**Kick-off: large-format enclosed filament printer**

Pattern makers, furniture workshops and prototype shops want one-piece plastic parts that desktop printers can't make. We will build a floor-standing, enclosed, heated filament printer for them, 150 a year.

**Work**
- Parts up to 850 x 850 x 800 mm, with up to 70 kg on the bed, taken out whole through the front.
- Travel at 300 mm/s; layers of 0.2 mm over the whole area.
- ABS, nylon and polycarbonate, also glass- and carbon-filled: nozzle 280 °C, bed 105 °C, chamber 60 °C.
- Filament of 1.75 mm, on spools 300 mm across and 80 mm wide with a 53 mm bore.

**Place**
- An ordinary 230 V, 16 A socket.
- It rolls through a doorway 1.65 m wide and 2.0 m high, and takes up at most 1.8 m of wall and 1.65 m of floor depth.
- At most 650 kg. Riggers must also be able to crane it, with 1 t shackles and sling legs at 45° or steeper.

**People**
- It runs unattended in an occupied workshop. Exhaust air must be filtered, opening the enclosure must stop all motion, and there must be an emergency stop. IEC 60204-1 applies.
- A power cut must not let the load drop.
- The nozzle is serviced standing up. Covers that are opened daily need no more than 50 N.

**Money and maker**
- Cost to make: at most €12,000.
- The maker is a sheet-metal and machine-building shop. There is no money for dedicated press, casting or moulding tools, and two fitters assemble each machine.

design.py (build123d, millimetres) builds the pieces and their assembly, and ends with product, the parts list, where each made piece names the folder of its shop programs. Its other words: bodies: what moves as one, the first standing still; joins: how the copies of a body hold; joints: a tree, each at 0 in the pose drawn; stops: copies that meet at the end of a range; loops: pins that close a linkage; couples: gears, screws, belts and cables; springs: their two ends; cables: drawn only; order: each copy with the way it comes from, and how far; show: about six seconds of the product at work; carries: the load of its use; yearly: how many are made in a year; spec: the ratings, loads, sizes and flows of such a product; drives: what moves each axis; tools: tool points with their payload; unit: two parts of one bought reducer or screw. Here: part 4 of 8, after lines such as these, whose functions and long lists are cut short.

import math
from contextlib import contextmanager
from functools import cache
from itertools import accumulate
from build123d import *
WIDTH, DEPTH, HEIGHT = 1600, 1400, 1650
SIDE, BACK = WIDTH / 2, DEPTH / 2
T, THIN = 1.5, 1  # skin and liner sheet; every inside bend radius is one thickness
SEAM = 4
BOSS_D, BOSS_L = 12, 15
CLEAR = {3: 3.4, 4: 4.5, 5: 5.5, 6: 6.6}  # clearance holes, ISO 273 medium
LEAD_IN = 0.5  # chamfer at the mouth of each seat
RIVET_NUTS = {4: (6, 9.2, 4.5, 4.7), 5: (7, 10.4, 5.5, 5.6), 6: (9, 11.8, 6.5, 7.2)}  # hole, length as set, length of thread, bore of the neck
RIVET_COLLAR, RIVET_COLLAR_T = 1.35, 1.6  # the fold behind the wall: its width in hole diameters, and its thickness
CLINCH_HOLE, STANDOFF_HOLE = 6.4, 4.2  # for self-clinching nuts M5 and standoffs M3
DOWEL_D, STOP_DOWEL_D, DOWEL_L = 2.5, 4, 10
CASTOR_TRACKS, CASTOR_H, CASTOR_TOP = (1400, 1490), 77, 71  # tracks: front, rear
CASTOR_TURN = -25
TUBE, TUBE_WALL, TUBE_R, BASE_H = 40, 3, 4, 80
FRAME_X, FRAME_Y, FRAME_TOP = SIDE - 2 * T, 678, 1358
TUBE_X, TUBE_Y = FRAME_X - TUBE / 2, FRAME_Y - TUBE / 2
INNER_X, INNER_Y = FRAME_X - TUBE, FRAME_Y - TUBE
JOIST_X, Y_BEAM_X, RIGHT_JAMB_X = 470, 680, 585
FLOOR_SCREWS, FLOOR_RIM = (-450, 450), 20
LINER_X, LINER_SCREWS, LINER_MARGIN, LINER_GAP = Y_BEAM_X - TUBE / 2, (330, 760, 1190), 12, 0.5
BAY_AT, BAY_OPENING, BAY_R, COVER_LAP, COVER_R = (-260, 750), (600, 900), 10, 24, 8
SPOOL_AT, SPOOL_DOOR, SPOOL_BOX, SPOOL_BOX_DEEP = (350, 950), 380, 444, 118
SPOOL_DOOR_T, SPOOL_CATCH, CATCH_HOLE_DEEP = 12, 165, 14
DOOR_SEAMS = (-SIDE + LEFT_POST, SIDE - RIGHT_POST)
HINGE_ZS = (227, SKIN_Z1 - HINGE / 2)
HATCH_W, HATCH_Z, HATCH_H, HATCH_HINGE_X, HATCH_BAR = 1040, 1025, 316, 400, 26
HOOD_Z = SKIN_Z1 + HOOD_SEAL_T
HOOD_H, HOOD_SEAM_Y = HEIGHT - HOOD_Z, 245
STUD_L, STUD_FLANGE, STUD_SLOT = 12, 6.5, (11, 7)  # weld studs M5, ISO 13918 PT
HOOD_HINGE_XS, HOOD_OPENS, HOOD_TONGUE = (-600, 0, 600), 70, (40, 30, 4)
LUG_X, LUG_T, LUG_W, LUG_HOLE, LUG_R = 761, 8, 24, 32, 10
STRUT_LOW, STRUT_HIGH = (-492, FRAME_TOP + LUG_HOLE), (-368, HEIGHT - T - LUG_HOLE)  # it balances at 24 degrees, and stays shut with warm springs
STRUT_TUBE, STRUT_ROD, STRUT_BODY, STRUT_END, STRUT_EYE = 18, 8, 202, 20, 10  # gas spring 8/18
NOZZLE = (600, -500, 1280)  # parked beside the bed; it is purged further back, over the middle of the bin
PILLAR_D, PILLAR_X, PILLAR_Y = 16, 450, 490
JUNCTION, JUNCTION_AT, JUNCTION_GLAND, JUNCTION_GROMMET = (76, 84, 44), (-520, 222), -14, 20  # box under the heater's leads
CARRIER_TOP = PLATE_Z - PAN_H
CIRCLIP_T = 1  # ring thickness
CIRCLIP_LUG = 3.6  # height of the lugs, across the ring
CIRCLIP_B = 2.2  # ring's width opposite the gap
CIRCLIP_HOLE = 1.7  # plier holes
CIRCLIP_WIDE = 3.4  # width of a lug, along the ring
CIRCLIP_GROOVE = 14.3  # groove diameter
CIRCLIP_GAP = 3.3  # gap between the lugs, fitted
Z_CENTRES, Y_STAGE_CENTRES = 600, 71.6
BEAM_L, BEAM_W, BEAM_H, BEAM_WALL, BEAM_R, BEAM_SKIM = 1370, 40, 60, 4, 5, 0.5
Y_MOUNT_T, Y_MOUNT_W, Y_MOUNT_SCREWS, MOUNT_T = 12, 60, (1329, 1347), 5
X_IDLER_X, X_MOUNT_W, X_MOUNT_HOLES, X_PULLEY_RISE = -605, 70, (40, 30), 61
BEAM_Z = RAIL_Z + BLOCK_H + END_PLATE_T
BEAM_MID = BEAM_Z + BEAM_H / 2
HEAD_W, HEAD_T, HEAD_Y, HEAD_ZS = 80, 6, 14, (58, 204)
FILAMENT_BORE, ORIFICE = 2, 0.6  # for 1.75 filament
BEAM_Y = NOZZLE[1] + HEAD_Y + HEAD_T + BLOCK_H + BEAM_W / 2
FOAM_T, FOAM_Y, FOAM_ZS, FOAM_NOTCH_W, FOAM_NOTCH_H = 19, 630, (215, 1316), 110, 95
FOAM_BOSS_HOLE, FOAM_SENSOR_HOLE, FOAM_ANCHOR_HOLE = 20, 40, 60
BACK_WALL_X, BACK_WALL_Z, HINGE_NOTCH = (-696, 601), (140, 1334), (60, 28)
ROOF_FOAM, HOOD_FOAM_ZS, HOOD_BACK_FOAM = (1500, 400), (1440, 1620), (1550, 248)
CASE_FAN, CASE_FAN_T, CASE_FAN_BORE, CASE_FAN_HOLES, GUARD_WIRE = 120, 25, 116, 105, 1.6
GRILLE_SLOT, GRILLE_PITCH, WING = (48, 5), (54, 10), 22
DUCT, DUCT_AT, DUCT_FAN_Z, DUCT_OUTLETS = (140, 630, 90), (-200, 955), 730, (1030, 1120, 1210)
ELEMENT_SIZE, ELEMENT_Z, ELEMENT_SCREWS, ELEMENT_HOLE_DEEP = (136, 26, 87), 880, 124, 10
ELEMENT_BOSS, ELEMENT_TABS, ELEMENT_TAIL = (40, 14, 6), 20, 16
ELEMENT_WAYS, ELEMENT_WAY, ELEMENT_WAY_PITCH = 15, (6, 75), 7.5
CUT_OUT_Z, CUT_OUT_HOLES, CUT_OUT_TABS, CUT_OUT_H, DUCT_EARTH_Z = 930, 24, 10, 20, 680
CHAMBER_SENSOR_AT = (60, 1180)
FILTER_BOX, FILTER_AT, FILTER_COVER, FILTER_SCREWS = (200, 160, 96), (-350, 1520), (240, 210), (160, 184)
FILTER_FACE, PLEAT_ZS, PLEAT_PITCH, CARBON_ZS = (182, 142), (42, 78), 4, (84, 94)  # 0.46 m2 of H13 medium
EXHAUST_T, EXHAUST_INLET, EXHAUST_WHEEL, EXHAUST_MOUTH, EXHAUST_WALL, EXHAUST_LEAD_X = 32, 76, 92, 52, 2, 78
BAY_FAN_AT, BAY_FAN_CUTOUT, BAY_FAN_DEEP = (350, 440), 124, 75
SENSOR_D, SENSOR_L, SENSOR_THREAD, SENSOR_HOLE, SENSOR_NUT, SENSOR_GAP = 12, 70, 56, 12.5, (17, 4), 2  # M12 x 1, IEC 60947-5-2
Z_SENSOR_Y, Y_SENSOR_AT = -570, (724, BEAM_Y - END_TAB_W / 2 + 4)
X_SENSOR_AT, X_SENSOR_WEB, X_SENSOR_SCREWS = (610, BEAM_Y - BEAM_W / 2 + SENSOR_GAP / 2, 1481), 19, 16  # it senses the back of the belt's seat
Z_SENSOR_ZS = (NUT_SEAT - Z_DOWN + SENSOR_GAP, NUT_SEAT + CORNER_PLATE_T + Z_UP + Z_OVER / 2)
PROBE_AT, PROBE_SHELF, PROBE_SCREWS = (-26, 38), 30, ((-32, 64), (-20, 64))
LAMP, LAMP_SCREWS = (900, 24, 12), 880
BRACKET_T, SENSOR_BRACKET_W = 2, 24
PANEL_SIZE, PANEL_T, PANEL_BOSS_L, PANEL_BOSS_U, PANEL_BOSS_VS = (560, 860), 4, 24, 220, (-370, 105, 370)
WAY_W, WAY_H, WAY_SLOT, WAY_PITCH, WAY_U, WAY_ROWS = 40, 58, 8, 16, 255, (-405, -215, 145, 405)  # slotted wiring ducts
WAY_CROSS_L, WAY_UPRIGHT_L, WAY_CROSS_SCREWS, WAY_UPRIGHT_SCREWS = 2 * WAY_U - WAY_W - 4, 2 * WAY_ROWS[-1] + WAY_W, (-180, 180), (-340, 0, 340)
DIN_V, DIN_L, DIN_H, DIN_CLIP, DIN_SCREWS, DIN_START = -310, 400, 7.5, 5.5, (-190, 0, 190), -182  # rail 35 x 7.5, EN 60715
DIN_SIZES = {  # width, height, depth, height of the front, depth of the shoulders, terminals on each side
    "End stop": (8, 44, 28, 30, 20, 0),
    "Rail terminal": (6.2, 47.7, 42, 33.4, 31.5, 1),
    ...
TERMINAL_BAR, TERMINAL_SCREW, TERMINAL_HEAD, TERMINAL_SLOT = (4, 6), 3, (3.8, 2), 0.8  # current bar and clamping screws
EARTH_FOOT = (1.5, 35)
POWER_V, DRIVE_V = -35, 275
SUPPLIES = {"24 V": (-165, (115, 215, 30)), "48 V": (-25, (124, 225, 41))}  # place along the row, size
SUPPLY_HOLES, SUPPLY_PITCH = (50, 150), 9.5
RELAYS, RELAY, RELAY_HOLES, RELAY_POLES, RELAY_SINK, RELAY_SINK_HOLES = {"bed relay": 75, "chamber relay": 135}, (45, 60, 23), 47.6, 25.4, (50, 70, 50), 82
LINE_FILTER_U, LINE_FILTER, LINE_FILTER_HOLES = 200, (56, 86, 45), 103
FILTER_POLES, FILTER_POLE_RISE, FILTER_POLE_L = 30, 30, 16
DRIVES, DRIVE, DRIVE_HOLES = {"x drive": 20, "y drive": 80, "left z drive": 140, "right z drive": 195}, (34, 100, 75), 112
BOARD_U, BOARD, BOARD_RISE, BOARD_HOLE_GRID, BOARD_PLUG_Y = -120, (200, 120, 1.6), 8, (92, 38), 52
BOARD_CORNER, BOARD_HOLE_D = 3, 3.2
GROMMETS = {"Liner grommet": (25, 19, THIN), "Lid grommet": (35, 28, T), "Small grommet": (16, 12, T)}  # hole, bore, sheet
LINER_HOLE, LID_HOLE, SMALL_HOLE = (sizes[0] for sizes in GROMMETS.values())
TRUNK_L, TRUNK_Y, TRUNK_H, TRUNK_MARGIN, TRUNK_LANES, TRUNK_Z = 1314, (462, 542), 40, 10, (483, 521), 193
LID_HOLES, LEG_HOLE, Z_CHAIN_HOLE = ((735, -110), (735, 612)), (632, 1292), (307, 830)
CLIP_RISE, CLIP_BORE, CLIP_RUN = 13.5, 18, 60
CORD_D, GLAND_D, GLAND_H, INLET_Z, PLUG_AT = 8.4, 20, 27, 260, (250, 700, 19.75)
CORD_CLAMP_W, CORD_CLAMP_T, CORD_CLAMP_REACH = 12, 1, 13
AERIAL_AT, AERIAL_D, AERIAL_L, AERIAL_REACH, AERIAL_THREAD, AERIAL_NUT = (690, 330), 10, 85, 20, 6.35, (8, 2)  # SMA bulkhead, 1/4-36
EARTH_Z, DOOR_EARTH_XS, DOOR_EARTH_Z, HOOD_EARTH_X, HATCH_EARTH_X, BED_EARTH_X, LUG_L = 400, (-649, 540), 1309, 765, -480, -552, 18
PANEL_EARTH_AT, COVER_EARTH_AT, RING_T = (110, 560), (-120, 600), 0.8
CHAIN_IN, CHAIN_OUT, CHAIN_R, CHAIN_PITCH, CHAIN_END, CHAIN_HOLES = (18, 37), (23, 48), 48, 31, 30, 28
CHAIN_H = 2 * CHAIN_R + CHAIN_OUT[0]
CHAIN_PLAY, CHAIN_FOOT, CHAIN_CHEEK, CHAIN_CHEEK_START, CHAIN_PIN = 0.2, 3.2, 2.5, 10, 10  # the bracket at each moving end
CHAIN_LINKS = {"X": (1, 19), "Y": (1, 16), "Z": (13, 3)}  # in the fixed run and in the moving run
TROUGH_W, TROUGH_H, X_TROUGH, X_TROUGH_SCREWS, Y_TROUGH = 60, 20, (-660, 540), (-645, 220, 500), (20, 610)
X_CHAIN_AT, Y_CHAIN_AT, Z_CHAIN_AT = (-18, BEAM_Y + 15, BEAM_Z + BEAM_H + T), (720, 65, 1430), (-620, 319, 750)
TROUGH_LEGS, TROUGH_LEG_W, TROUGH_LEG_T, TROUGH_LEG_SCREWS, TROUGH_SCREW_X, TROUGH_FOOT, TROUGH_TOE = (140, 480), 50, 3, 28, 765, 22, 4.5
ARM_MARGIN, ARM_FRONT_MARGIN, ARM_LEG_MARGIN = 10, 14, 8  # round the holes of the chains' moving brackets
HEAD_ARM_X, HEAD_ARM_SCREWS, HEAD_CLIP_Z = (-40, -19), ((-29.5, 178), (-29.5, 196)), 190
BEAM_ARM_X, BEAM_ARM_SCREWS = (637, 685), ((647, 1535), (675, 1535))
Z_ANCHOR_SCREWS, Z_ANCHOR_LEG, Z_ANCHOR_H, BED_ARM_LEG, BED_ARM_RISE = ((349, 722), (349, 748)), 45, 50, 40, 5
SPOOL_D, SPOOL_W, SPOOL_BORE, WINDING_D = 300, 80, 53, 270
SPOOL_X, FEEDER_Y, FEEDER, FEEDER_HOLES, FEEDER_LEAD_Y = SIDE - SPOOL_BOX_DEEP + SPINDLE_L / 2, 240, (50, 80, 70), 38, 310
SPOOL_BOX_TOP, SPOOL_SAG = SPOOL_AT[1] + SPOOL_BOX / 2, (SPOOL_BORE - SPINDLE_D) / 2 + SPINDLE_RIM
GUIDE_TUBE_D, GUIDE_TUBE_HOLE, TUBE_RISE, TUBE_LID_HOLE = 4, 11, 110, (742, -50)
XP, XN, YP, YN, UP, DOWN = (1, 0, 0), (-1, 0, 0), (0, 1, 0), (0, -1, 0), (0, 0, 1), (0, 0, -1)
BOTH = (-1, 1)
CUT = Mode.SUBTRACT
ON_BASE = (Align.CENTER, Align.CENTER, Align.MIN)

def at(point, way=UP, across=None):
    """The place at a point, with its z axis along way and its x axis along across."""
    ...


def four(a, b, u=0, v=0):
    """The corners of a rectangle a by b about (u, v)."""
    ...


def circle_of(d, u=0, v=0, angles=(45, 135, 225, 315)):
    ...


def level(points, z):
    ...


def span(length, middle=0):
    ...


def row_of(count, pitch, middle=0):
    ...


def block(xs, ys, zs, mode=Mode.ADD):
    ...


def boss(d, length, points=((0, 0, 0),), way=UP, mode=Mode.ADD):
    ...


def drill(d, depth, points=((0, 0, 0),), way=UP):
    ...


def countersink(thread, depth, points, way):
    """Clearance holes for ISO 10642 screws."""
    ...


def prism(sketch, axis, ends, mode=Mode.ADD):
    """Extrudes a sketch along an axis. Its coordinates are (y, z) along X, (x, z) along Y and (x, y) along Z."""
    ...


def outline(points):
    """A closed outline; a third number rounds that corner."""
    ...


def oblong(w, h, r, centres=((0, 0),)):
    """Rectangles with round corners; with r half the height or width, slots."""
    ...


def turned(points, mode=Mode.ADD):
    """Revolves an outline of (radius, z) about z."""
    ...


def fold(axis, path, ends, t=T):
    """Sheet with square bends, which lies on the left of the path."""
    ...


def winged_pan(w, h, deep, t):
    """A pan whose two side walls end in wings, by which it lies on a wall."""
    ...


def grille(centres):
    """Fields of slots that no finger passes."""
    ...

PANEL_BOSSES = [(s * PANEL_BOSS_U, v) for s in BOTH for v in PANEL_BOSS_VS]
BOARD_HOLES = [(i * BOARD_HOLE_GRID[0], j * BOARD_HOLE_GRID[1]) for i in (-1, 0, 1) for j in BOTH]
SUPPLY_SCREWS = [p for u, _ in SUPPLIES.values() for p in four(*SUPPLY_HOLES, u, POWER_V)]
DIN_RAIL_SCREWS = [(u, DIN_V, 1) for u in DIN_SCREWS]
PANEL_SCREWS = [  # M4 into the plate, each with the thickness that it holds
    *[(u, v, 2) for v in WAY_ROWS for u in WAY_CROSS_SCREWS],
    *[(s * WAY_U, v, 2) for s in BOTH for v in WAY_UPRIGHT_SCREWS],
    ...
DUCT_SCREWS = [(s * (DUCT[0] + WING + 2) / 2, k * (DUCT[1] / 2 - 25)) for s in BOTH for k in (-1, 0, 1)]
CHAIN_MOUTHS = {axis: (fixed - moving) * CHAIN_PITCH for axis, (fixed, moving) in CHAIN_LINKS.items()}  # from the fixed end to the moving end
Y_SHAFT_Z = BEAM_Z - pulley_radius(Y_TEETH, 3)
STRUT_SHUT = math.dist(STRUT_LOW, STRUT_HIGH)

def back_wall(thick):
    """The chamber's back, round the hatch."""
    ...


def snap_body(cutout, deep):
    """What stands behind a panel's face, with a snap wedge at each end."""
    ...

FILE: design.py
# ---------------------------------------------------------------- Insulation, chamber heater and filter


def side_insulation(holes):
    """Its face lies on x = 0; the notch clears the lift's motor."""
    block((0, FOAM_T), span(2 * FOAM_Y), FOAM_ZS)
    block((0, FOAM_T), span(FOAM_NOTCH_W), span(2 * FOAM_NOTCH_H, FOAM_ZS[0]), CUT)
    for d, points in holes:
        drill(d, FOAM_T, [(0, y, z) for y, z in points], XP)


def make_left_insulation():
    with BuildPart() as p:
        side_insulation([(FOAM_SENSOR_HOLE, [Z_CHAIN_HOLE, CHAMBER_SENSOR_AT]), (FOAM_ANCHOR_HOLE, [(Z_ANCHOR_SCREWS[0][0], Z_CHAIN_AT[2] - CHAIN_END / 2)])])
        block((0, FOAM_T), span(DUCT[0] + 2 * WING + 4, DUCT_AT[0]), span(DUCT[1] + 4, DUCT_AT[1]), CUT)
    return p.part


def make_right_insulation():
    catch = (SPOOL_AT[0] - SPOOL_CATCH, SPOOL_AT[1] + SPOOL_CATCH)
    with BuildPart() as p:
        side_insulation([(FOAM_BOSS_HOLE, [SPOOL_AT, catch, *[(BAY_AT[0] + u, BAY_AT[1] + v) for u, v in PANEL_BOSSES]]), (FOAM_SENSOR_HOLE, [(Z_SENSOR_Y, z) for z in Z_SENSOR_ZS])])
    return p.part


def make_back_insulation():
    with BuildPart() as p:
        back_wall(FOAM_T)
        for s in BOTH:
            block(span(HINGE_NOTCH[0], s * HATCH_HINGE_X), (0, FOAM_T), (HATCH_Z - HINGE_NOTCH[1], HATCH_Z), CUT)
    return p.part


def make_roof_insulation():
    with BuildPart() as p:
        Box(*ROOF_FOAM, FOAM_T, align=ON_BASE)
    return p.part


def make_hood_side_insulation():
    with BuildPart() as p:
        block((-FOAM_T, 0), span(ROOF_FOAM[1]), HOOD_FOAM_ZS)
    return p.part


def make_hood_back_insulation():
    top = HOOD_FOAM_ZS[1]
    with BuildPart() as p:
        block(span(HOOD_BACK_FOAM[0]), (-FOAM_T, 0), (top - HOOD_BACK_FOAM[1], top))
        block(span(FILTER_BOX[0] + 2 * WING + 4, FILTER_AT[0]), (-FOAM_T, 0), span(FILTER_COVER[1], FILTER_AT[1]), CUT)
    return p.part

def make_heater_duct():
    w, h, deep = DUCT
    with BuildPart() as p:
        winged_pan(w, h, deep, THIN)
        drill(CLINCH_HOLE, THIN, level(DUCT_SCREWS, deep), DOWN)
        prism(oblong(ELEMENT_BOSS[0] + 1, ELEMENT_BOSS[1] + 1, 2, [(0, ELEMENT_Z - DUCT_AT[1])]), "Z", (0, THIN), CUT)
        drill(CLEAR[4], THIN, [(x, ELEMENT_Z - DUCT_AT[1], 0) for x in span(ELEMENT_SCREWS)])
        drill(CLEAR[3], THIN, [(x, CUT_OUT_Z - DUCT_AT[1], 0) for x in span(CUT_OUT_HOLES)])
        drill(CLEAR[5], THIN, [(0, DUCT_EARTH_Z - DUCT_AT[1], 0)])
        drill(LINER_HOLE, THIN, [(w / 2, DUCT_EARTH_Z - DUCT_AT[1], deep / 2)], XN)
    return p.part


def make_heating_element():
    """A self-limiting PTC block that stands on z = 0 and fills the duct; the fine fins in its air ways are left off"""
    w, thick, high = ELEMENT_SIZE
    with BuildPart() as p:
        Box(w, thick, high, align=ON_BASE)
        prism(oblong(*ELEMENT_WAY, 1, [(x, high / 2) for x in row_of(ELEMENT_WAYS, ELEMENT_WAY_PITCH)]), "Y", span(thick), CUT)
        prism(oblong(*ELEMENT_BOSS[:2], 2), "Z", (-ELEMENT_BOSS[2], 0))
        for x in span(ELEMENT_TABS):
            block(span(6.3, x), span(0.8), (-ELEMENT_TAIL, 0))  # push-on tab 6.3
        drill(4, ELEMENT_HOLE_DEEP, [(x, 0, 0) for x in span(ELEMENT_SCREWS)])
    return p.part


def make_cut_out():
    with BuildPart() as p:
        prism(oblong(32, 8, 4), "Z", (0, 0.8))
        boss(17, 4.5)
        boss(15, 11)
        drill(CLEAR[3], 1, [(x, 0, 0) for x in span(CUT_OUT_HOLES)])
        for y in span(CUT_OUT_TABS):
            block(span(6.3), span(0.8, y), (11, CUT_OUT_H))  # push-on tabs 6.3
    return p.part


def make_chamber_sensor():
    with BuildPart() as p:
        turned([(0, -35), (2, -35, 1), (2, -8), (SENSOR_D / 2, -8), (SENSOR_D / 2, 12), (4, 12), (4, 24), (0, 24)])
    return p.part


def make_case_fan():
    """It blows toward -z."""
    with BuildPart() as p:
        for zs in ((0, 4), (CASE_FAN_T - 4, CASE_FAN_T)):
            prism(oblong(CASE_FAN, CASE_FAN, 6), "Z", zs)
        boss(CASE_FAN - 0.6, CASE_FAN_T)
        boss(9, CASE_FAN_T, level(four(CASE_FAN_HOLES, CASE_FAN_HOLES), 0))
        drill(CASE_FAN_BORE, CASE_FAN_T)
        drill(4.3, CASE_FAN_T, level(four(CASE_FAN_HOLES, CASE_FAN_HOLES), 0))
        boss(42, CASE_FAN_T - 2)
        with PolarLocations(39.5, 4, 45):
            Box(40, 5, 3, align=ON_BASE)
        with Locations(*[Rot(0, 0, k * 360 / 7) * Pos(36, 0, 13) * Rot(45, 0, 0) for k in range(7)]):
            Box(39, 22, 1.2)
    return p.part


def make_fan_guard():
    with BuildPart() as p:
        with BuildSketch():
            for r in range(58, 10, -8):
                Circle(r)
                Circle(r - GUARD_WIRE, mode=CUT)
            for a in (45, -45):
                Rectangle(CASE_FAN_HOLES * math.sqrt(2), 3.2, rotation=a)
            with Locations(*four(CASE_FAN_HOLES, CASE_FAN_HOLES)):
                Circle(4.5)
                Circle(CLEAR[4] / 2, mode=CUT)
        extrude(amount=GUARD_WIRE)
    return p.part


def make_filter_box():
    with BuildPart() as p:
        winged_pan(*FILTER_BOX, T)
        drill(EXHAUST_INLET, T)
        drill(SMALL_HOLE, T, [(EXHAUST_LEAD_X, 0, 0)])
        drill(CLEAR[4], T, level(four(CASE_FAN_HOLES, CASE_FAN_HOLES), 0))
    return p.part


def make_filter_blower():
    """It draws in at z = 0 and blows toward -x."""
    wall, r = EXHAUST_WALL, CASE_FAN_BORE / 2
    with BuildPart() as p:
        prism(oblong(CASE_FAN, CASE_FAN, 6), "Z", (0, EXHAUST_T))
        drill(CASE_FAN_BORE, EXHAUST_T - 2 * wall, [(0, 0, wall)])
        block((-CASE_FAN / 2, 0), span(EXHAUST_MOUTH, r / 3), (wall, EXHAUST_T - wall), CUT)
        drill(EXHAUST_INLET, wall)
        drill(4.3, EXHAUST_T, level(four(CASE_FAN_HOLES, CASE_FAN_HOLES), 0))
        boss(42, EXHAUST_T - 4 * wall, [(0, 0, EXHAUST_T)], DOWN)
        with Locations((0, 0, 2 * wall)), PolarLocations((EXHAUST_WHEEL + EXHAUST_INLET) / 4, 24):
            Box((EXHAUST_WHEEL - EXHAUST_INLET) / 2, 1, EXHAUST_T - 2 * wall, align=ON_BASE)
    return p.part


def make_filter_cassette():
    """A plenum round the blower, pleats and a carbon mat in one frame."""
    (w, h), deep = FILTER_FACE, FILTER_BOX[2]
    pleats = [(x, PLEAT_ZS[k % 2]) for k, x in enumerate(row_of(2 * w // PLEAT_PITCH + 2, PLEAT_PITCH / 2))]
    with BuildPart() as p:
        prism(oblong(*(side - 2 * T - 0.6 for side in FILTER_BOX[:2]), 2), "Z", (0, deep))
        chamfer(p.edges().group_by(Axis.Z)[0], 1.5)
        block(span(w), span(h), (0, deep), CUT)
        prism(outline(pleats + [(x, z + 4) for x, z in pleats[::-1]]), "Y", span(h + 2))
        block(span(w + 2), span(h + 2), CARBON_ZS)
    return p.part


def make_filter_cover():
    with BuildPart() as p:
        prism(oblong(*FILTER_COVER, COVER_R), "Z", (0, T))
        prism(grille([(0, 0)]), "Z", (0, T), CUT)
        drill(CLEAR[5], T, level(four(*FILTER_SCREWS), 0))
    return p.part


def make_bay_fan():
    with BuildPart() as p:
        prism(oblong(148.5, 148.5, 5), "Z", (0, 13))
        chamfer(p.edges().group_by(Axis.Z)[-1], 3)
        snap_body((BAY_FAN_CUTOUT, BAY_FAN_CUTOUT), BAY_FAN_DEEP)
        drill(115, BAY_FAN_DEEP + 8, [(0, 0, 8)], DOWN)
        prism(oblong(120, 6, 1, [(0, 11 * k) for k in range(-5, 6)]), "Z", (6, 13), CUT)
        boss(50, 36, [(0, 0, -BAY_FAN_DEEP)])
        for w, h in ((118, 6), (6, 118)):
            block(span(w), span(h), (-BAY_FAN_DEEP, 4 - BAY_FAN_DEEP))
        with Locations(*[Rot(0, 0, k * 72) * Pos(37, 0, 20 - BAY_FAN_DEEP) * Rot(45, 0, 0) for k in range(5)]):
            Box(34, 32, 1.2)
    return p.part


# ---------------------------------------------------------------- Electrical plate


def make_plate_boss():
    with BuildPart() as p:
        boss(BOSS_D, PANEL_BOSS_L)
        drill(5, BOSS_L, [(0, 0, PANEL_BOSS_L)], DOWN)
    return p.part


def make_electrical_plate():
    with BuildPart() as p:
        prism(oblong(*PANEL_SIZE, 6), "Z", (-PANEL_T, 0))
        drill(CLEAR[6], PANEL_T, level(PANEL_BOSSES, 0), DOWN)  # wide for M5, as the bosses are welded
        drill(CLEAR[4], PANEL_T, level(SUPPLY_SCREWS, 0), DOWN)
        drill(4, PANEL_T, [(u, v, 0) for u, v, _ in DIN_RAIL_SCREWS + PANEL_SCREWS], DOWN)
        drill(STANDOFF_HOLE, PANEL_T, [(BOARD_U + u, DRIVE_V + v, 0) for u, v in BOARD_HOLES], DOWN)
    return p.part


def wiring_duct(length, holes):
    half = WAY_W / 2
    side = [(half, 0), (half, WAY_H - 4), (half - 0.6, WAY_H - 4), (half - 0.6, WAY_H - 2), (half, WAY_H - 2), (half - 0.6, WAY_H), (half - 2, WAY_H), (half - 2, 2)]
    prism(outline(side + [(-y, z) for y, z in side[::-1]]), "X", span(length))
    with Locations((0, 0, 6)), GridLocations(WAY_PITCH, 0, 2 * int((length - WAY_PITCH) / 2 / WAY_PITCH) + 1, 1):
        Box(WAY_SLOT, WAY_W, WAY_H, align=ON_BASE, mode=CUT)
    drill(CLEAR[4], 2, [(x, 0, 0) for x in holes])


def make_cross_duct():
    with BuildPart() as p:
        wiring_duct(WAY_CROSS_L, WAY_CROSS_SCREWS)
    return p.part


def make_upright_duct():
    with BuildPart() as p:
        wiring_duct(WAY_UPRIGHT_L, WAY_UPRIGHT_SCREWS)
        for v in WAY_ROWS:  # fingers broken out where the cross ducts meet it
            block([WAY_PITCH * round(end / WAY_PITCH) for end in span(WAY_W + WAY_SLOT, v)], span(WAY_W), (6, WAY_H), CUT)
    return p.part


def make_duct_lid(length):
    half = WAY_W / 2
    side = [(half + 1.5, WAY_H + 1.5), (half + 1.5, WAY_H - 3.8), (half + 0.1, WAY_H - 3.8), (half - 0.5, WAY_H - 2), (half + 0.1, WAY_H - 2), (half + 0.1, WAY_H)]
    with BuildPart() as p:
        prism(outline(side + [(-y, z) for y, z in side[::-1]]), "X", span(length))
    return p.part


def make_din_rail():
    side = [(13.5, 0), (13.5, DIN_H - 1), (17.5, DIN_H - 1), (17.5, DIN_H), (12.5, DIN_H), (12.5, 1)]
    with BuildPart() as p:
        prism(outline(side + [(-y, z) for y, z in side[::-1]]), "X", span(DIN_L))
        drill(CLEAR[4], 1, [(x, 0, 0) for x in DIN_SCREWS])
    return p.part


def din_terminals(piece):
    """Where a rail device takes its wires: places along the rail, distance from it, and height."""
    wide, high, _, _, shoulder, count = DIN_SIZES[piece]
    return row_of(count, wide / max(count, 1)), high / 2 - 2, DIN_H + round(shoulder / 2)


def make_din_device(piece):
    wide, high, deep, front, shoulder, count = DIN_SIZES[piece]
    xs, y, z = din_terminals(piece)
    bar = make_terminal_bar(piece) if "terminal" in piece else None
    with BuildPart() as p:
        block(span(wide), span(high), (DIN_H - DIN_CLIP, DIN_H + shoulder))
        block(span(wide), span(front), (DIN_H, DIN_H + deep))
        block(span(wide), span(32), (0, DIN_H), CUT)
        block(span(wide), span(35.2), (DIN_H - (1.2 if count else 1), DIN_H), CUT)
        for s in BOTH if count else ():
            drill(5, 2, [(x, s * y, z) for x in xs], (0, s, 0))
            drill(4, 5, [(x, s * (high + front) / 4, DIN_H + shoulder) for x in xs], DOWN)
        if "breaker" in piece:
            block(span(wide - 5), (2, 9), (DIN_H + deep, DIN_H + deep + 9))  # toggle
        if bar:
            add(bar, mode=CUT)
    return p.part


def make_terminal_bar(piece):
    _, high, _, front, shoulder, _ = DIN_SIZES[piece]
    _, y, z = din_terminals(piece)
    seat = DIN_H + shoulder - 5
    top = seat + TERMINAL_HEAD[1]
    with BuildPart() as p:
        block(span(TERMINAL_BAR[0]), (-y, y), span(TERMINAL_BAR[1], z))
        for v in span((high + front) / 2):
            boss(TERMINAL_SCREW, seat - z, [(0, v, z)])
            boss(*TERMINAL_HEAD, [(0, v, seat)])
            block(span(TERMINAL_BAR[0]), span(TERMINAL_SLOT, v), (top - TERMINAL_SLOT, top), CUT)
        if piece == "Earth terminal":
            block(span(EARTH_FOOT[0]), span(EARTH_FOOT[1]), (DIN_H, z))  # foot on the rail
    return p.part


def make_supply(name):
    """Its terminals lie at -y: live, neutral, earth, three minus, three plus."""
    wide, length, high = SUPPLIES[name][1]
    end = -length / 2
    with BuildPart() as p:
        Box(wide, length, high, align=ON_BASE)
        block(span(wide - 3), (end, end + 17), (8, high), CUT)
        block(span(9 * SUPPLY_PITCH + 2), (end, end + 15), (8, 22))
        prism(oblong(SUPPLY_PITCH - 1.5, 11, 0.5, [(x, end + 7) for x in row_of(9, SUPPLY_PITCH)]), "Z", (17, 22), CUT)
        boss(6.5, 2.5, [(x, end + 7, 17) for x in row_of(9, SUPPLY_PITCH)])
        with BuildSketch(Plane.XY.offset(high)):  # over its fan
            for r in (12, 19, 26):
                for a in range(15, 360, 90):
                    SlotArc(CenterArc((0, length / 4), r, a, 60), 4)
        extrude(amount=-3, mode=CUT)
        drill(4, 5, level(four(*SUPPLY_HOLES), 0))
    return p.part


def footed_case(size, holes, foot):
    """A case on a base that reaches out at both ends, for two M4 screws."""
    Box(*size, align=ON_BASE)
    block(span(size[0]), span(holes + 10), (0, foot))
    drill(CLEAR[4], foot, [(0, y, 0) for y in span(holes)])


def make_relay_sink():
    wide, length, high = RELAY_SINK
    with BuildPart() as p:
        footed_case(RELAY_SINK, RELAY_SINK_HOLES, 3)
        prism(oblong(wide - 12, 5.5, 1, [(s * wide / 2, z) for s in BOTH for z in range(8, 42, 8)]), "Y", span(length), CUT)
        drill(4, 10, [(0, y, high) for y in span(RELAY_HOLES)], DOWN)
    return p.part


def make_solid_state_relay():
    """Mains terminals at -y, control at +y."""
    wide, length, high = RELAY
    with BuildPart() as p:
        prism(oblong(wide, length, 2), "Z", (0, high))
        prism(oblong(10, 24, 5, [(0, y) for y in span(length)]), "Z", (3, high), CUT)
        prism(oblong(11, 12, 1, four(RELAY_POLES, length - 15)), "Z", (high - 4, high), CUT)
        boss(7.5, 3, level(four(RELAY_POLES, length - 15), high - 4))
        drill(CLEAR[4], 3, [(0, y, 0) for y in span(RELAY_HOLES)])
    return p.part


def make_line_filter():
    with BuildPart() as p:
        footed_case(LINE_FILTER, LINE_FILTER_HOLES, 1)
        fillet(p.edges().group_by(Axis.Z)[-1], 3)
        drill(5, 12, [(0, 0, LINE_FILTER[2])], DOWN)  # earth screw
    return p.part


def make_line_filter_terminal():
    """A finger-safe screw terminal that stands out of the case along z."""
    with BuildPart() as p:
        prism(oblong(12, 16, 1.5), "Z", (0, FILTER_POLE_L))
        drill(4, 3, [(0, 0, FILTER_POLE_L)], DOWN)
        drill(5, 4, [(0, 8, FILTER_POLE_L / 2)], YN)
    return p.part


def make_stepper_drive():
    """Plugs for supply and motor at -y, for signals and encoder at +y."""
    wide, length, high = DRIVE
    with BuildPart() as p:
        footed_case(DRIVE, DRIVE_HOLES, 3)
        prism(oblong(12, 4, 1, [(-wide / 2, z) for z in range(10, 72, 7)]), "Y", span(length), CUT)  # cooling fins
        for s in BOTH:
            block((-9, 15), (s * (length / 2 - 3), s * length / 2), (30, 50), CUT)
    return p.part


def make_control_board():
    """Four layers, populated: STM32F405, step-down converter, buffers for four drives, feed driver, low-side switches, inputs and plugs."""
    with BuildPart() as p:
        prism(oblong(*BOARD[:2], BOARD_CORNER), "Z", (0, BOARD[2]))
        drill(BOARD_HOLE_D, BOARD[2], level(BOARD_HOLES, 0))
    return p.part


def make_standoff():
    with BuildPart() as p:
        boss(4.2, PANEL_T + BOARD_RISE)
        drill(3, PANEL_T + BOARD_RISE)
    return p.part


# ---------------------------------------------------------------- Cable ways, sensors and filament


def make_cable_trunk():
    front, rear = TRUNK_Y
    with BuildPart() as p:
        fold("X", [(rear, 0), (rear, TRUNK_H), (front, TRUNK_H), (front, T), (FLOOR_SCREWS[-1] - TRUNK_MARGIN, T)], span(TRUNK_L))
        drill(CLEAR[5], T, [(s * JOIST_X, FLOOR_SCREWS[-1], 0) for s in BOTH])
    return p.part


def make_drag_chain(axis):
    """The fixed end's mouth lies at x = 0, on z = 0; the chain runs to +x, bends up and comes back."""
    fixed, moving = CHAIN_LINKS[axis]
    turn, middle, mouth = CHAIN_END + fixed * CHAIN_PITCH, CHAIN_H / 2, CHAIN_MOUTHS[axis]
    links = [Pos(turn - (k + 0.5) * CHAIN_PITCH, 0, middle + s * CHAIN_R) for s, count in ((-1, fixed), (1, moving)) for k in range(count)]
    links += [Pos(turn, 0, middle) * Rot(0, a, 0) * Pos(0, 0, CHAIN_R) for a in range(18, 180, 36)]
    with BuildPart() as p:
        for (high, wide), mode in ((CHAIN_OUT, Mode.ADD), (CHAIN_IN, CUT)):
            outer, inner = CHAIN_R + high / 2, CHAIN_R - high / 2
            with BuildSketch(Plane.XZ):
                with BuildLine():
                    for r in (outer, inner):
                        ThreePointArc((turn, middle - r), (turn + r, middle), (turn, middle + r))
                    for s, x in ((-1, 0), (1, mouth + CHAIN_END)):
                        Polyline((turn, middle + s * outer), (x, middle + s * outer), (x, middle + s * inner), (turn, middle + s * inner))
                make_face()
            extrude(amount=wide / 2, both=True, mode=mode)
        with Locations(*links):
            Box(CHAIN_PITCH / 2, CHAIN_IN[1], CHAIN_OUT[0] + 6, mode=CUT)  # windows between the cross bars
        with Locations(*[link * Pos(0, y, 0) * Rot(90, 0, 0) for link in links for y in span(CHAIN_OUT[1])]):
            Cylinder(CHAIN_PIN / 2, 1.6, mode=CUT)  # pins
        block((0, CHAIN_END - 4), span(CHAIN_IN[1]), (middle, middle - CHAIN_R), CUT)  # open end bracket, in which the cables are tied
        drill(CLEAR[4], middle, [(CHAIN_END / 2, y, middle) for y in span(CHAIN_HOLES)], DOWN)
    return p.part


def make_chain_end():
    """A chain's moving end, about its mouth on the chain's back. Its cheeks take the last link's pins, and the cables are tied to its foot."""
    inner, pin, high = CHAIN_OUT[1] / 2 + CHAIN_PLAY, CHAIN_END + CHAIN_PITCH / 2, CHAIN_OUT[0]
    cheek = [(CHAIN_CHEEK_START, CHAIN_FOOT), (CHAIN_CHEEK_START, CHAIN_PLAY), (CHAIN_END, -high), (pin + high / 2, -high, 10), (pin + high / 2, 0, 10), (CHAIN_END, 0), (CHAIN_END, CHAIN_FOOT)]
    with BuildPart() as p:
        prism(outline(cheek), "Y", span(2 * (inner + CHAIN_CHEEK)))
        block((0, pin + high), span(2 * inner), (-high, CHAIN_PLAY), CUT)
        block((0, CHAIN_END), span(CHAIN_OUT[1]), (CHAIN_PLAY, CHAIN_FOOT))
        countersink(4, CHAIN_FOOT, [(CHAIN_END / 2, y, CHAIN_PLAY) for y in span(CHAIN_HOLES)], UP)
        drill(CHAIN_PIN, 2 * CHAIN_OUT[1], [(pin, -CHAIN_OUT[1], -high / 2)], YP)
    return p.part


def trough(axis, ends):
    fold(axis, [(-TROUGH_W / 2, TROUGH_H), (-TROUGH_W / 2, 0), (TROUGH_W / 2, 0), (TROUGH_W / 2, TROUGH_H)], ends)


def make_x_chain_tray():
    with BuildPart() as p:
        trough("X", X_TROUGH)
        drill(CLEAR[4], T, [(x, -CHAIN_HOLES / 2, 0) for x in X_TROUGH_SCREWS])
        drill(CLEAR[4], T, [(X_CHAIN_AT[0] - CHAIN_END / 2, y, 0) for y in span(CHAIN_HOLES)])
    return p.part


def make_y_chain_tray():
    with BuildPart() as p:
        trough("Y", Y_TROUGH)
        drill(CLEAR[4], T, [(x, Y_CHAIN_AT[1] + CHAIN_END / 2, 0) for x in span(CHAIN_HOLES)])
    return p.part


def make_tray_leg():
    """About the tray's middle line, on the frame."""
    t, high, foot = TROUGH_LEG_T, Y_CHAIN_AT[2] - T - FRAME_TOP, TROUGH_SCREW_X - Y_CHAIN_AT[0]
    web = foot - TROUGH_FOOT
    with BuildPart() as p:
        fold("Y", [(foot + TROUGH_TOE, t), (web + t, t), (web + t, high), (-CHAIN_OUT[1] / 2, high)], span(TROUGH_LEG_W), t)
        prism(oblong(2 * TROUGH_TOE + CLEAR[4], CLEAR[4], CLEAR[4] / 2, [(foot + TROUGH_TOE, y) for y in span(TROUGH_LEG_SCREWS)]), "Z", (0, t), CUT)  # open slots
    return p.part


def chain_arm(face, leg_xs, leg_holes, under, chain_holes):
    """A leg whose front lies on y = face, folded back at the top into a shelf over a chain's moving end."""
    t, (xs, ys) = BRACKET_T, zip(*chain_holes)
    left, right = min(leg_xs[0], min(xs) - ARM_MARGIN), max(leg_xs[1], max(xs) + ARM_MARGIN)
    front, rear = min(ys) - ARM_FRONT_MARGIN, max(ys) + ARM_MARGIN
    fold("X", [(rear - ARM_MARGIN / 2, under + t), (face, under + t), (face, leg_holes[0][1] - ARM_LEG_MARGIN)], leg_xs, t)
    prism(oblong(right - left, rear - front, 3, [((left + right) / 2, (rear + front) / 2)]), "Z", (under, under + t))
    drill(CLEAR[4], t, [(x, face, z) for x, z in leg_holes], YP)
    drill(CLEAR[4], t, level(chain_holes, under))


def make_head_chain_bracket():
    """About the nozzle's tip."""
    x, y, z = (a - b for a, b in zip(X_CHAIN_AT, NOZZLE))
    with BuildPart() as p:
        chain_arm(HEAD_Y - BRACKET_T, HEAD_ARM_X, HEAD_ARM_SCREWS, z + CHAIN_H + CHAIN_FOOT, [(x - CHAIN_MOUTHS["X"] - CHAIN_END / 2, v) for v in span(CHAIN_HOLES, y)])
    return p.part


def make_beam_chain_bracket():
    """It is screwed to the X motor's mount and reaches over the motor."""
    x, y, z = Y_CHAIN_AT
    with BuildPart() as p:
        chain_arm(BEAM_Y - BEAM_W / 2, BEAM_ARM_X, BEAM_ARM_SCREWS, z + CHAIN_H + CHAIN_FOOT, [(u, y + CHAIN_MOUTHS["Y"] + CHAIN_END / 2) for u in span(CHAIN_HOLES, x)])
    return p.part


def make_bed_chain_bracket():
    """About the middle of the chain's moving mouth; it is welded to the carrier."""
    t, root = BRACKET_T, -PILLAR_X - TUBE / 2 - Z_CHAIN_AT[0]
    with BuildPart() as p:
        fold("Z", [(root, -BED_ARM_LEG), (root, 0), (-CHAIN_OUT[1] / 2, 0)], (-CHAIN_END, BED_ARM_RISE), t)
        drill(CLEAR[4], t, [(x, 0, -CHAIN_END / 2) for x in span(CHAIN_HOLES)], YN)
    return p.part


def make_wall_chain_bracket():
    """About the middle of the chain's fixed mouth."""
    t, (x, y, z) = BRACKET_T, Z_CHAIN_AT
    wall = THIN - LINER_X - x
    with BuildPart() as p:
        fold("Z", [(wall, Z_ANCHOR_LEG), (wall, 0), (CHAIN_OUT[1] / 2, 0)], span(Z_ANCHOR_H, -CHAIN_END / 2), t)
        drill(CLEAR[4], t, [(u, 0, -CHAIN_END / 2) for u in span(CHAIN_HOLES)], YP)
        drill(CLEAR[5], t, [(wall, v - y, w - z) for v, w in Z_ANCHOR_SCREWS], XP)
    return p.part


def make_switch_bracket():
    """About the middle of the beam's top."""
    t, rise, back = BRACKET_T, X_SENSOR_AT[2] - BEAM_Z - BEAM_H, X_SENSOR_WEB + BRACKET_T
    with BuildPart() as p:
        fold("X", [(-X_SENSOR_SCREWS, 0), (back, 0), (back, rise + SENSOR_BRACKET_W / 2)], span(SENSOR_BRACKET_W), t)
        drill(SENSOR_HOLE, t, [(0, back, rise)], YN)
        drill(CLEAR[4], t, [(0, y, 0) for y in span(X_SENSOR_SCREWS)])
    return p.part


def make_probe_bracket():
    """About the nozzle's tip."""
    t, face = BRACKET_T, HEAD_Y + HEAD_T
    with BuildPart() as p:
        fold("X", [(face, PROBE_SCREWS[0][1] + 6), (face, PROBE_SHELF), (PROBE_AT[1] + SENSOR_BRACKET_W / 2, PROBE_SHELF)], span(SENSOR_BRACKET_W, PROBE_AT[0]), t)
        drill(SENSOR_HOLE, t, [(*PROBE_AT, PROBE_SHELF)])
        drill(CLEAR[3], t, [(x, face, z) for x, z in PROBE_SCREWS], YP)
    return p.part


def make_inductive_sensor():
    """Its sensing face lies on z = 0."""
    r = SENSOR_D / 2
    with BuildPart() as p:
        turned([(0, 0), (r - 0.6, 0), (r, 0.6), (r, SENSOR_THREAD), (5, SENSOR_THREAD), (5, SENSOR_L - 5), (3, SENSOR_L), (0, SENSOR_L)])
    return p.part


def make_lamp():
    length, wide, high = LAMP
    with BuildPart() as p:
        block(span(length), span(wide), (0, 3))
        prism(outline([(-wide / 2, 0), (wide / 2, 0), (wide / 2, high, 8), (-wide / 2, high, 8)]), "X", span(LAMP_SCREWS - 20))
        drill(CLEAR[4], 3, [(x, 0, 0) for x in span(LAMP_SCREWS)])
    return p.part


def make_grommet(piece):
    """Its sheet lies under z = 0."""
    hole, bore, t = GROMMETS[piece]
    rim = hole / 2 + 3
    with BuildPart() as p:
        turned([(bore / 2, -t - 3), (hole / 2 - 0.5, -t - 3), (hole / 2 + 0.9, -t - 0.6), (hole / 2 + 0.9, -t), (hole / 2, -t), (hole / 2, 0), (rim, 0), (rim, 2, 1.2), (bore / 2, 2)])
    return p.part


def make_cable_clip():
    """A base with its tie, through which the cables run along x."""
    with BuildPart() as p:
        prism(oblong(19, 19, 2), "Z", (0, 2))
        block(span(9), span(9), (0, CLIP_RISE - CLIP_BORE / 2 + 1))
        boss(CLIP_BORE + 2.4, 4, [(-2, 0, CLIP_RISE)], XP)
        drill(CLIP_BORE, 19, [(-9.5, 0, CLIP_RISE)], XP)
    return p.part


def make_ring_terminal():
    with BuildPart() as p:
        boss(9.5, RING_T)
        block((0, 10), span(4), (0, RING_T))
        prism(oblong(5, 5, 2, [(0, 2.5)]), "X", (7.5, LUG_L))
        drill(5.3, RING_T)
    return p.part


def make_cable_gland(cable_d):
    with BuildPart() as p:
        turned([(0, -9), (GLAND_D / 2, -9), (GLAND_D / 2, 20), (12, 20), (12, GLAND_H, 6), (0, GLAND_H)])
        hexagon(25, (0, 6.5))
        hexagon(25, (11, 20.5))
        drill(cable_d, GLAND_H + 9, [(0, 0, -9)])
    return p.part


def make_cord_clamp():
    """A P clip with its screw on the z axis; the cord runs along y."""
    w, t, reach = CORD_CLAMP_W, CORD_CLAMP_T, CORD_CLAMP_REACH
    loop = [(reach, -w / 2, t + CORD_D / 2)]
    with BuildPart() as p:
        prism(outline([(-w / 2, -w / 2, w / 3), (reach, -w / 2), (reach, w / 2), (-w / 2, w / 2, w / 3)]), "Z", (0, 2 * t))
        boss(CORD_D + 2 * t, w, loop, YP)
        drill(CORD_D, w, loop, YP)
        drill(CLEAR[5], 2 * t)
    return p.part


def make_network_socket():
    with BuildPart() as p:
        turned([(0, -30), (GLAND_D / 2, -30), (GLAND_D / 2, 0), (14, 0), (14, 4, 1.5), (0, 4)])
        for zs in ((-10, 4), (-30, -16)):
            block(span(11.9), span(8.2), zs, CUT)  # RJ45, IEC 60603-7
    return p.part


def make_aerial():
    """An angled stub on its bulkhead socket; it points along x."""
    with BuildPart() as p:
        boss(AERIAL_D, AERIAL_L, [(-AERIAL_D / 2, 0, AERIAL_REACH)], XP)
        fillet(p.edges().filter_by(GeomType.CIRCLE).sort_by(Axis.X)[-1], 3)
        boss(AERIAL_THREAD, AERIAL_REACH + AERIAL_D, [(0, 0, -AERIAL_D)])
        hexagon(AERIAL_NUT[0], (0, AERIAL_D))
    return p.part


def make_mains_plug():
    with BuildPart() as p:
        turned([(0, 0), (18.4, 0, 1), (18.4, 17.5), (PLUG_AT[2], 17.5), (PLUG_AT[2], 24), (13, 45, 8), (7, 52), (6, 72), (0, 72)])
        boss(4.8, 19, [(x, 0, 0) for x in span(19)], DOWN)  # CEE 7/7
        for s in BOTH:
            block(span(9), (s * 16, s * 20), (0, 17.5), CUT)  # earth contacts
    return p.part


def make_spool():
    rim, hub, wound, half = SPOOL_D / 2, SPOOL_BORE / 2, WINDING_D / 2, SPOOL_W / 2
    side = [(hub, half), (rim, half, 1.5), (rim, half - 4), (wound, half - 4)]
    with BuildPart() as p:
        turned(side + [(r, -z, *more) for r, z, *more in side[::-1]])
    return p.part


def make_spool_feeder():
    """It hangs under z = 0, and its fitting stands through the wall. It loads the filament and pushes it up the tube as fast as the head takes it."""
    with BuildPart() as p:
        prism(oblong(*FEEDER[:2], 3), "Z", (-FEEDER[2], 0))
        boss(10, 16)
        drill(GUIDE_TUBE_D, 15, [(0, 0, 16)], DOWN)
        turned([(0, -FEEDER[2]), (4, -FEEDER[2]), (FILAMENT_BORE / 2, 6 - FEEDER[2]), (FILAMENT_BORE / 2, 2), (0, 2)], CUT)
        drill(3, 7, [(0, y, 0) for y in span(FEEDER_HOLES)], DOWN)
    return p.part


def make_push_fitting():
    with BuildPart() as p:
        turned([(1.5, -5), (3, -5), (3, 0), (4.9, 0), (4.9, 14.5), (3, 14.5), (3, 15.5), (4.5, 15.5), (4.5, 16.7), (GUIDE_TUBE_D / 2, 16.7), (GUIDE_TUBE_D / 2, 1.7), (1.5, 1.7)])
        hexagon(10, (0, 4))
        drill(GUIDE_TUBE_D, 10, [(0, 0, -5)])
    return p.part


# ---------------------------------------------------------------- Fasteners
# Set screws, shoulder screws and the screws of the lift, gantry and head go in with medium threadlocker, but for those of the hot end.


def hexagon(flats, zs, mode=Mode.ADD):
    prism(outline(circle_of(flats / math.cos(math.pi / 6), angles=range(0, 360, 60))), "Z", zs, mode)


def make_screw(kind, d, length):
    r = d / 2
    tip = [(0, -length), (r - 0.1 * d, -length), (r, 0.1 * d - length)]
    with BuildPart() as p:
        if kind == "Cap":
            head = {3: 5.5, 4: 7, 5: 8.5, 6: 10}[d] / 2
            turned([*tip, (r, 0), (head, 0), (head, 0.9 * d), (0.9 * head, d), (0, d)])
            hexagon({3: 2.5, 4: 3, 5: 4, 6: 5}[d], (0.45 * d, d), CUT)
        elif kind == "Button":
            head = {3: 5.7, 4: 7.6, 5: 9.5, 6: 10.5}[d] / 2
            turned([*tip, (r, 0), (head, 0), (head, 0.1 * d), (0.62 * head, 0.55 * d, 0.3 * d), (0, 0.55 * d)])
            hexagon({3: 2, 4: 2.5, 5: 3, 6: 4}[d], (0.15 * d, d), CUT)
        elif kind == "Countersunk":
            turned([*tip, (r, -0.62 * d), (1.12 * d, 0), (0, 0)])
            hexagon({3: 2, 4: 2.5, 5: 3, 6: 4}[d], (-0.44 * d, 0), CUT)
        else:
            turned([*tip, (r, 0), (0, 0)])
            hexagon(r, (-0.5 * d, 0), CUT)
    return p.part


def make_washer_screw(d, length):
    """A cap screw with a captive washer, which lies on z = 0."""
    screw, (_, outside, thick) = make_screw("Cap", d, length), PLAIN_WASHERS[d]
    with BuildPart() as p:
        boss(outside, thick)
        add(Pos(0, 0, thick) * screw)
    return p.part


def make_earth_screw():
    """A button screw M5 x 10 with a captive toothed washer, which lies on z = 0."""
    screw, washer, (bore, _, thick) = make_screw("Button", 5, 10), make_lock_washer(), LOCK_WASHER
    with BuildPart() as p:
        add(washer)
        boss(bore, thick)
        add(Pos(0, 0, thick) * screw)
    return p.part


def make_shoulder_screw(d, length):
    """ISO 7379; its shoulder seats on z = 0."""
    thread, thread_l, head, head_h, key = {4: (3, 7, 7, 3, 2), 6: (5, 9.5, 10, 4.5, 3), 8: (6, 11, 13, 5.5, 4)}[d]
    with BuildPart() as p:
        boss(d, length)
        boss(thread, thread_l, way=DOWN)
        boss(head, head_h, [(0, 0, length)])
        hexagon(key, (length + head_h / 2, length + head_h), CUT)
    return p.part


def make_nut(d, sizes=None):
    flats, high = sizes or {3: (5.5, 2.4), 4: (7, 3.2), 5: (8, 4.7), 6: (10, 5.2)}[d]
    with BuildPart() as p:
        hexagon(flats, (0, high))
        drill(d, high)
    return p.part


WASHERS = {5: (5.3, 15, 2), 8: (8.4, 16, 1.6)}  # bore, outside, thickness
PLAIN_WASHERS = {5: (5.3, 10, 1), 6: (6.4, 12, 1.6)}  # ISO 7089
SPACERS = {5: (5.3, 10, HOOD_Z - FRAME_TOP)}
LOCK_WASHER = (5.3, 10, 0.6)  # DIN 6797 A, pressed flat


def make_washer(d, series=WASHERS):
    bore, outside, thick = series[d]
    with BuildPart() as p:
        boss(outside, thick)
        drill(bore, thick)
    return p.part


def make_disc_springs(sizes, high, on_rims):
    """A stack in series, as fitted; it ends on the discs' outer rims, or on their bores."""
    outside, bore, thick, count = sizes
    pitch, radii = high / count, (bore / 2, outside / 2)
    with BuildPart() as p:
        boss(outside, high)
        drill(bore, high)
        for k in range(count + 1):
            mouth, root = radii if (k + on_rims) % 2 else radii[::-1]
            turned([(mouth, (k - 1) * pitch + thick), (root + (mouth - root) / 6, k * pitch), (mouth, (k + 1) * pitch - thick)], CUT)
    return p.part


def make_lock_washer():
    bore, outside, thick = LOCK_WASHER
    with BuildPart() as p:
        with BuildSketch():
            Circle(outside / 2)
            with PolarLocations(outside / 2, 8):
                Rectangle(2.4, 1.4, mode=CUT)
        extrude(amount=thick)
        drill(bore, thick)
    return p.part


def make_dowel(d):
    with BuildPart() as p:
        boss(d, DOWEL_L)
        chamfer(p.edges().filter_by(GeomType.CIRCLE), d / 10)
    return p.part

def make_circlip_ring():
    inner = CIRCLIP_GROOVE / 2  # it sits on the groove's floor
    across = CIRCLIP_GAP / 2 + CIRCLIP_WIDE / 2  # from the middle to a plier hole
    with BuildPart() as ring:
        with BuildSketch() as flat:
            with Locations((0, 0.2 * CIRCLIP_B)):
                Circle(inner + 0.8 * CIRCLIP_B)  # off centre: the ring thins towards its lugs
            with Locations((-across, -0.6 * inner), (across, -0.6 * inner)):
                Rectangle(CIRCLIP_WIDE, inner + CIRCLIP_LUG, align=(Align.CENTER, Align.MAX))
            Circle(inner + CIRCLIP_LUG, mode=Mode.INTERSECT)
            Circle(inner, mode=Mode.SUBTRACT)
            Rectangle(CIRCLIP_GAP, inner + 2 * CIRCLIP_LUG, align=(Align.CENTER, Align.MAX), mode=Mode.SUBTRACT)
            fillet(flat.vertices(), 0.15 * CIRCLIP_B)
            down = math.sqrt((inner + CIRCLIP_LUG - CIRCLIP_HOLE) ** 2 - across**2)
            with Locations((-across, -down), (across, -down)):
                Circle(CIRCLIP_HOLE / 2, mode=Mode.SUBTRACT)  # for the pliers
        extrude(amount=CIRCLIP_T)
    return ring.part


def make_clinch_nut():
    with BuildPart() as p:
        turned([(2.5, -0.9), (3.2, -0.9), (3.2, 0), (4.35, 0), (4.35, 2), (2.5, 2)])
    return p.part


def make_rivet_nut(d):
    """As set: its head lies flush on z = 0, and its neck is folded to a collar behind the tube's wall."""
    hole, length, threaded, neck = RIVET_NUTS[d]
    r, collar, under = hole / 2, RIVET_COLLAR * hole / 2, -TUBE_WALL - RIVET_COLLAR_T
    outside = [(r + LEAD_IN, 0), (r, -LEAD_IN), (r, -TUBE_WALL), (collar, -TUBE_WALL), (collar, under), (r, under), (r, -length)]
    with BuildPart() as p:
        turned([*outside, (d / 2, -length), (d / 2, threaded - length), (neck / 2, threaded - length), (neck / 2, 0)])
    return p.part


def make_weld_stud():
    with BuildPart() as p:
        turned([(0, 0), (STUD_FLANGE / 2, 0), (STUD_FLANGE / 2, 1), (2.5, 1), (2.5, STUD_L - LEAD_IN), (2.5 - LEAD_IN, STUD_L), (0, STUD_L)])
    return p.part


# ---------------------------------------------------------------- Places, bodies and joins, in the order of assembly

PLACES, BODIES, JOINS, STEPS = {}, {"frame": []}, [], [[]]
TURNS = [Rot(0, 0, 0), Rot(0, 0, 180)]  # right side, left side
FLIPS = [Rot(0, 0, 180), Rot(0, 180, 0), Rot(180, 0, 0), Rot(0, 0, 0)]
CORNERS = ["front left", "rear left", "front right", "rear right"]
SIDES = {"left": -1, "right": 1}
HEAD = Pos(NOZZLE)


def fit(piece, places, body="frame"):
    """Notes where copies of a piece stand, and gives their names. The body is one for all, or one for each."""
    names = []
    for k, place in enumerate(places):
        PLACES.setdefault(piece, []).append(place)
        names.append(f"{piece}-{len(PLACES[piece])}")
        BODIES.setdefault(body if isinstance(body, str) else body[k], []).append(names[-1])
    return names


def step(names, way=UP, travel=60, **how):
    STEPS[-1].append({"put": names, **(how or {"from": list(way), "travel": travel})})
    return names


def put(piece, places, way=UP, travel=60, body="frame", **how):
    return step(fit(piece, places, body), way, travel, **how)


def screws(piece, points, way=UP, body="frame", travel=60, **how):
    """Fasteners whose heads look along way."""
    return put(piece, [at(p, way) for p in points], way, travel, body, **how)


def join(kind, names, others):
    """Joins each copy to the other in its place in the list, or all to a single one."""
    JOINS.extend([a, others[k % len(others)], kind] for k, a in enumerate(names))
    return names


@contextmanager
def group(name, way=UP, travel=60, **how):
    """What is built aside and goes in as one."""
    STEPS.append([])
    yield
    steps = STEPS.pop()
    STEPS[-1].append({"group": name, "steps": steps})
    step(["@" + name], way, travel, **how)


def spot(place, x=0, y=0, z=0):
    return tuple((place * Pos(x, y, z)).position)


HINGES = {  # for each door: the way that it faces, and its hinges
    "left door": (YN, [at((DOOR_SEAMS[0], -BACK, z), YN, XP) for z in HINGE_ZS]),
    "right door": (YN, [at((DOOR_SEAMS[1], -BACK, z), YN, XN) for z in HINGE_ZS]),
    "hood": (UP, [at((x, -HOOD_SEAM_Y, HEIGHT), UP, YN) for x in HOOD_HINGE_XS]),
    "hatch": (YP, [at((s * HATCH_HINGE_X, BACK, HATCH_Z), YP, UP) for s in BOTH]),
    "spool door": (XP, [at((SIDE, SPOOL_AT[0] + (SPOOL_DOOR + SEAM) / 2, SPOOL_AT[1] + s * SPOOL_DOOR / 4), XP, YN) for s in BOTH]),
}
CASTORS = [Pos(s * track / 2, e * TUBE_Y) * Rot(0, 0, CASTOR_TURN + 180 * (s > 0)) for s in BOTH for e, track in zip(BOTH, CASTOR_TRACKS)]
STRUT_X = LUG_X - WASHERS[8][2] - 0.2 - STRUT_EYE / 2
STRUT_WAY = (0, *((b - a) / STRUT_SHUT for a, b in zip(STRUT_LOW, STRUT_HIGH)))
X_PULLEY_Z, X_MOUNT_Y = BEAM_MID + X_PULLEY_RISE, BEAM_Y - BEAM_W / 2 - MOUNT_T
Y_MOTOR_Z = Y_SHAFT_Z + Y_STAGE_CENTRES
PANEL = at((LINER_X + PANEL_BOSS_L + PANEL_T, *BAY_AT), XP)
HEATER_DUCT = at((-LINER_X - DUCT[2], *DUCT_AT), XP)
ELEMENT = HEATER_DUCT * Pos(0, ELEMENT_Z - DUCT_AT[1], THIN)
CUT_OUT = HEATER_DUCT * at((0, CUT_OUT_Z - DUCT_AT[1], 0), DOWN)
FILTER = at((FILTER_AT[0], BACK - T - FILTER_BOX[2], FILTER_AT[1]), YP)
JUNCTION_BOX = at((*JUNCTION_AT, CARRIER_TOP - JUNCTION[2]), UP, YP)
BED_GLAND, BED_GROMMET = (JUNCTION_BOX * at((u, JUNCTION[1] / 2, JUNCTION[2] / 2), YP) for u in (JUNCTION_GLAND, JUNCTION_GROMMET))
FEEDER_AT = Pos(SPOOL_X, FEEDER_Y, SPOOL_BOX_TOP - T)
CORD_CLAMP = at((INNER_X - BOSS_L, TUBE_Y, INLET_Z - CORD_CLAMP_REACH), XN, UP)
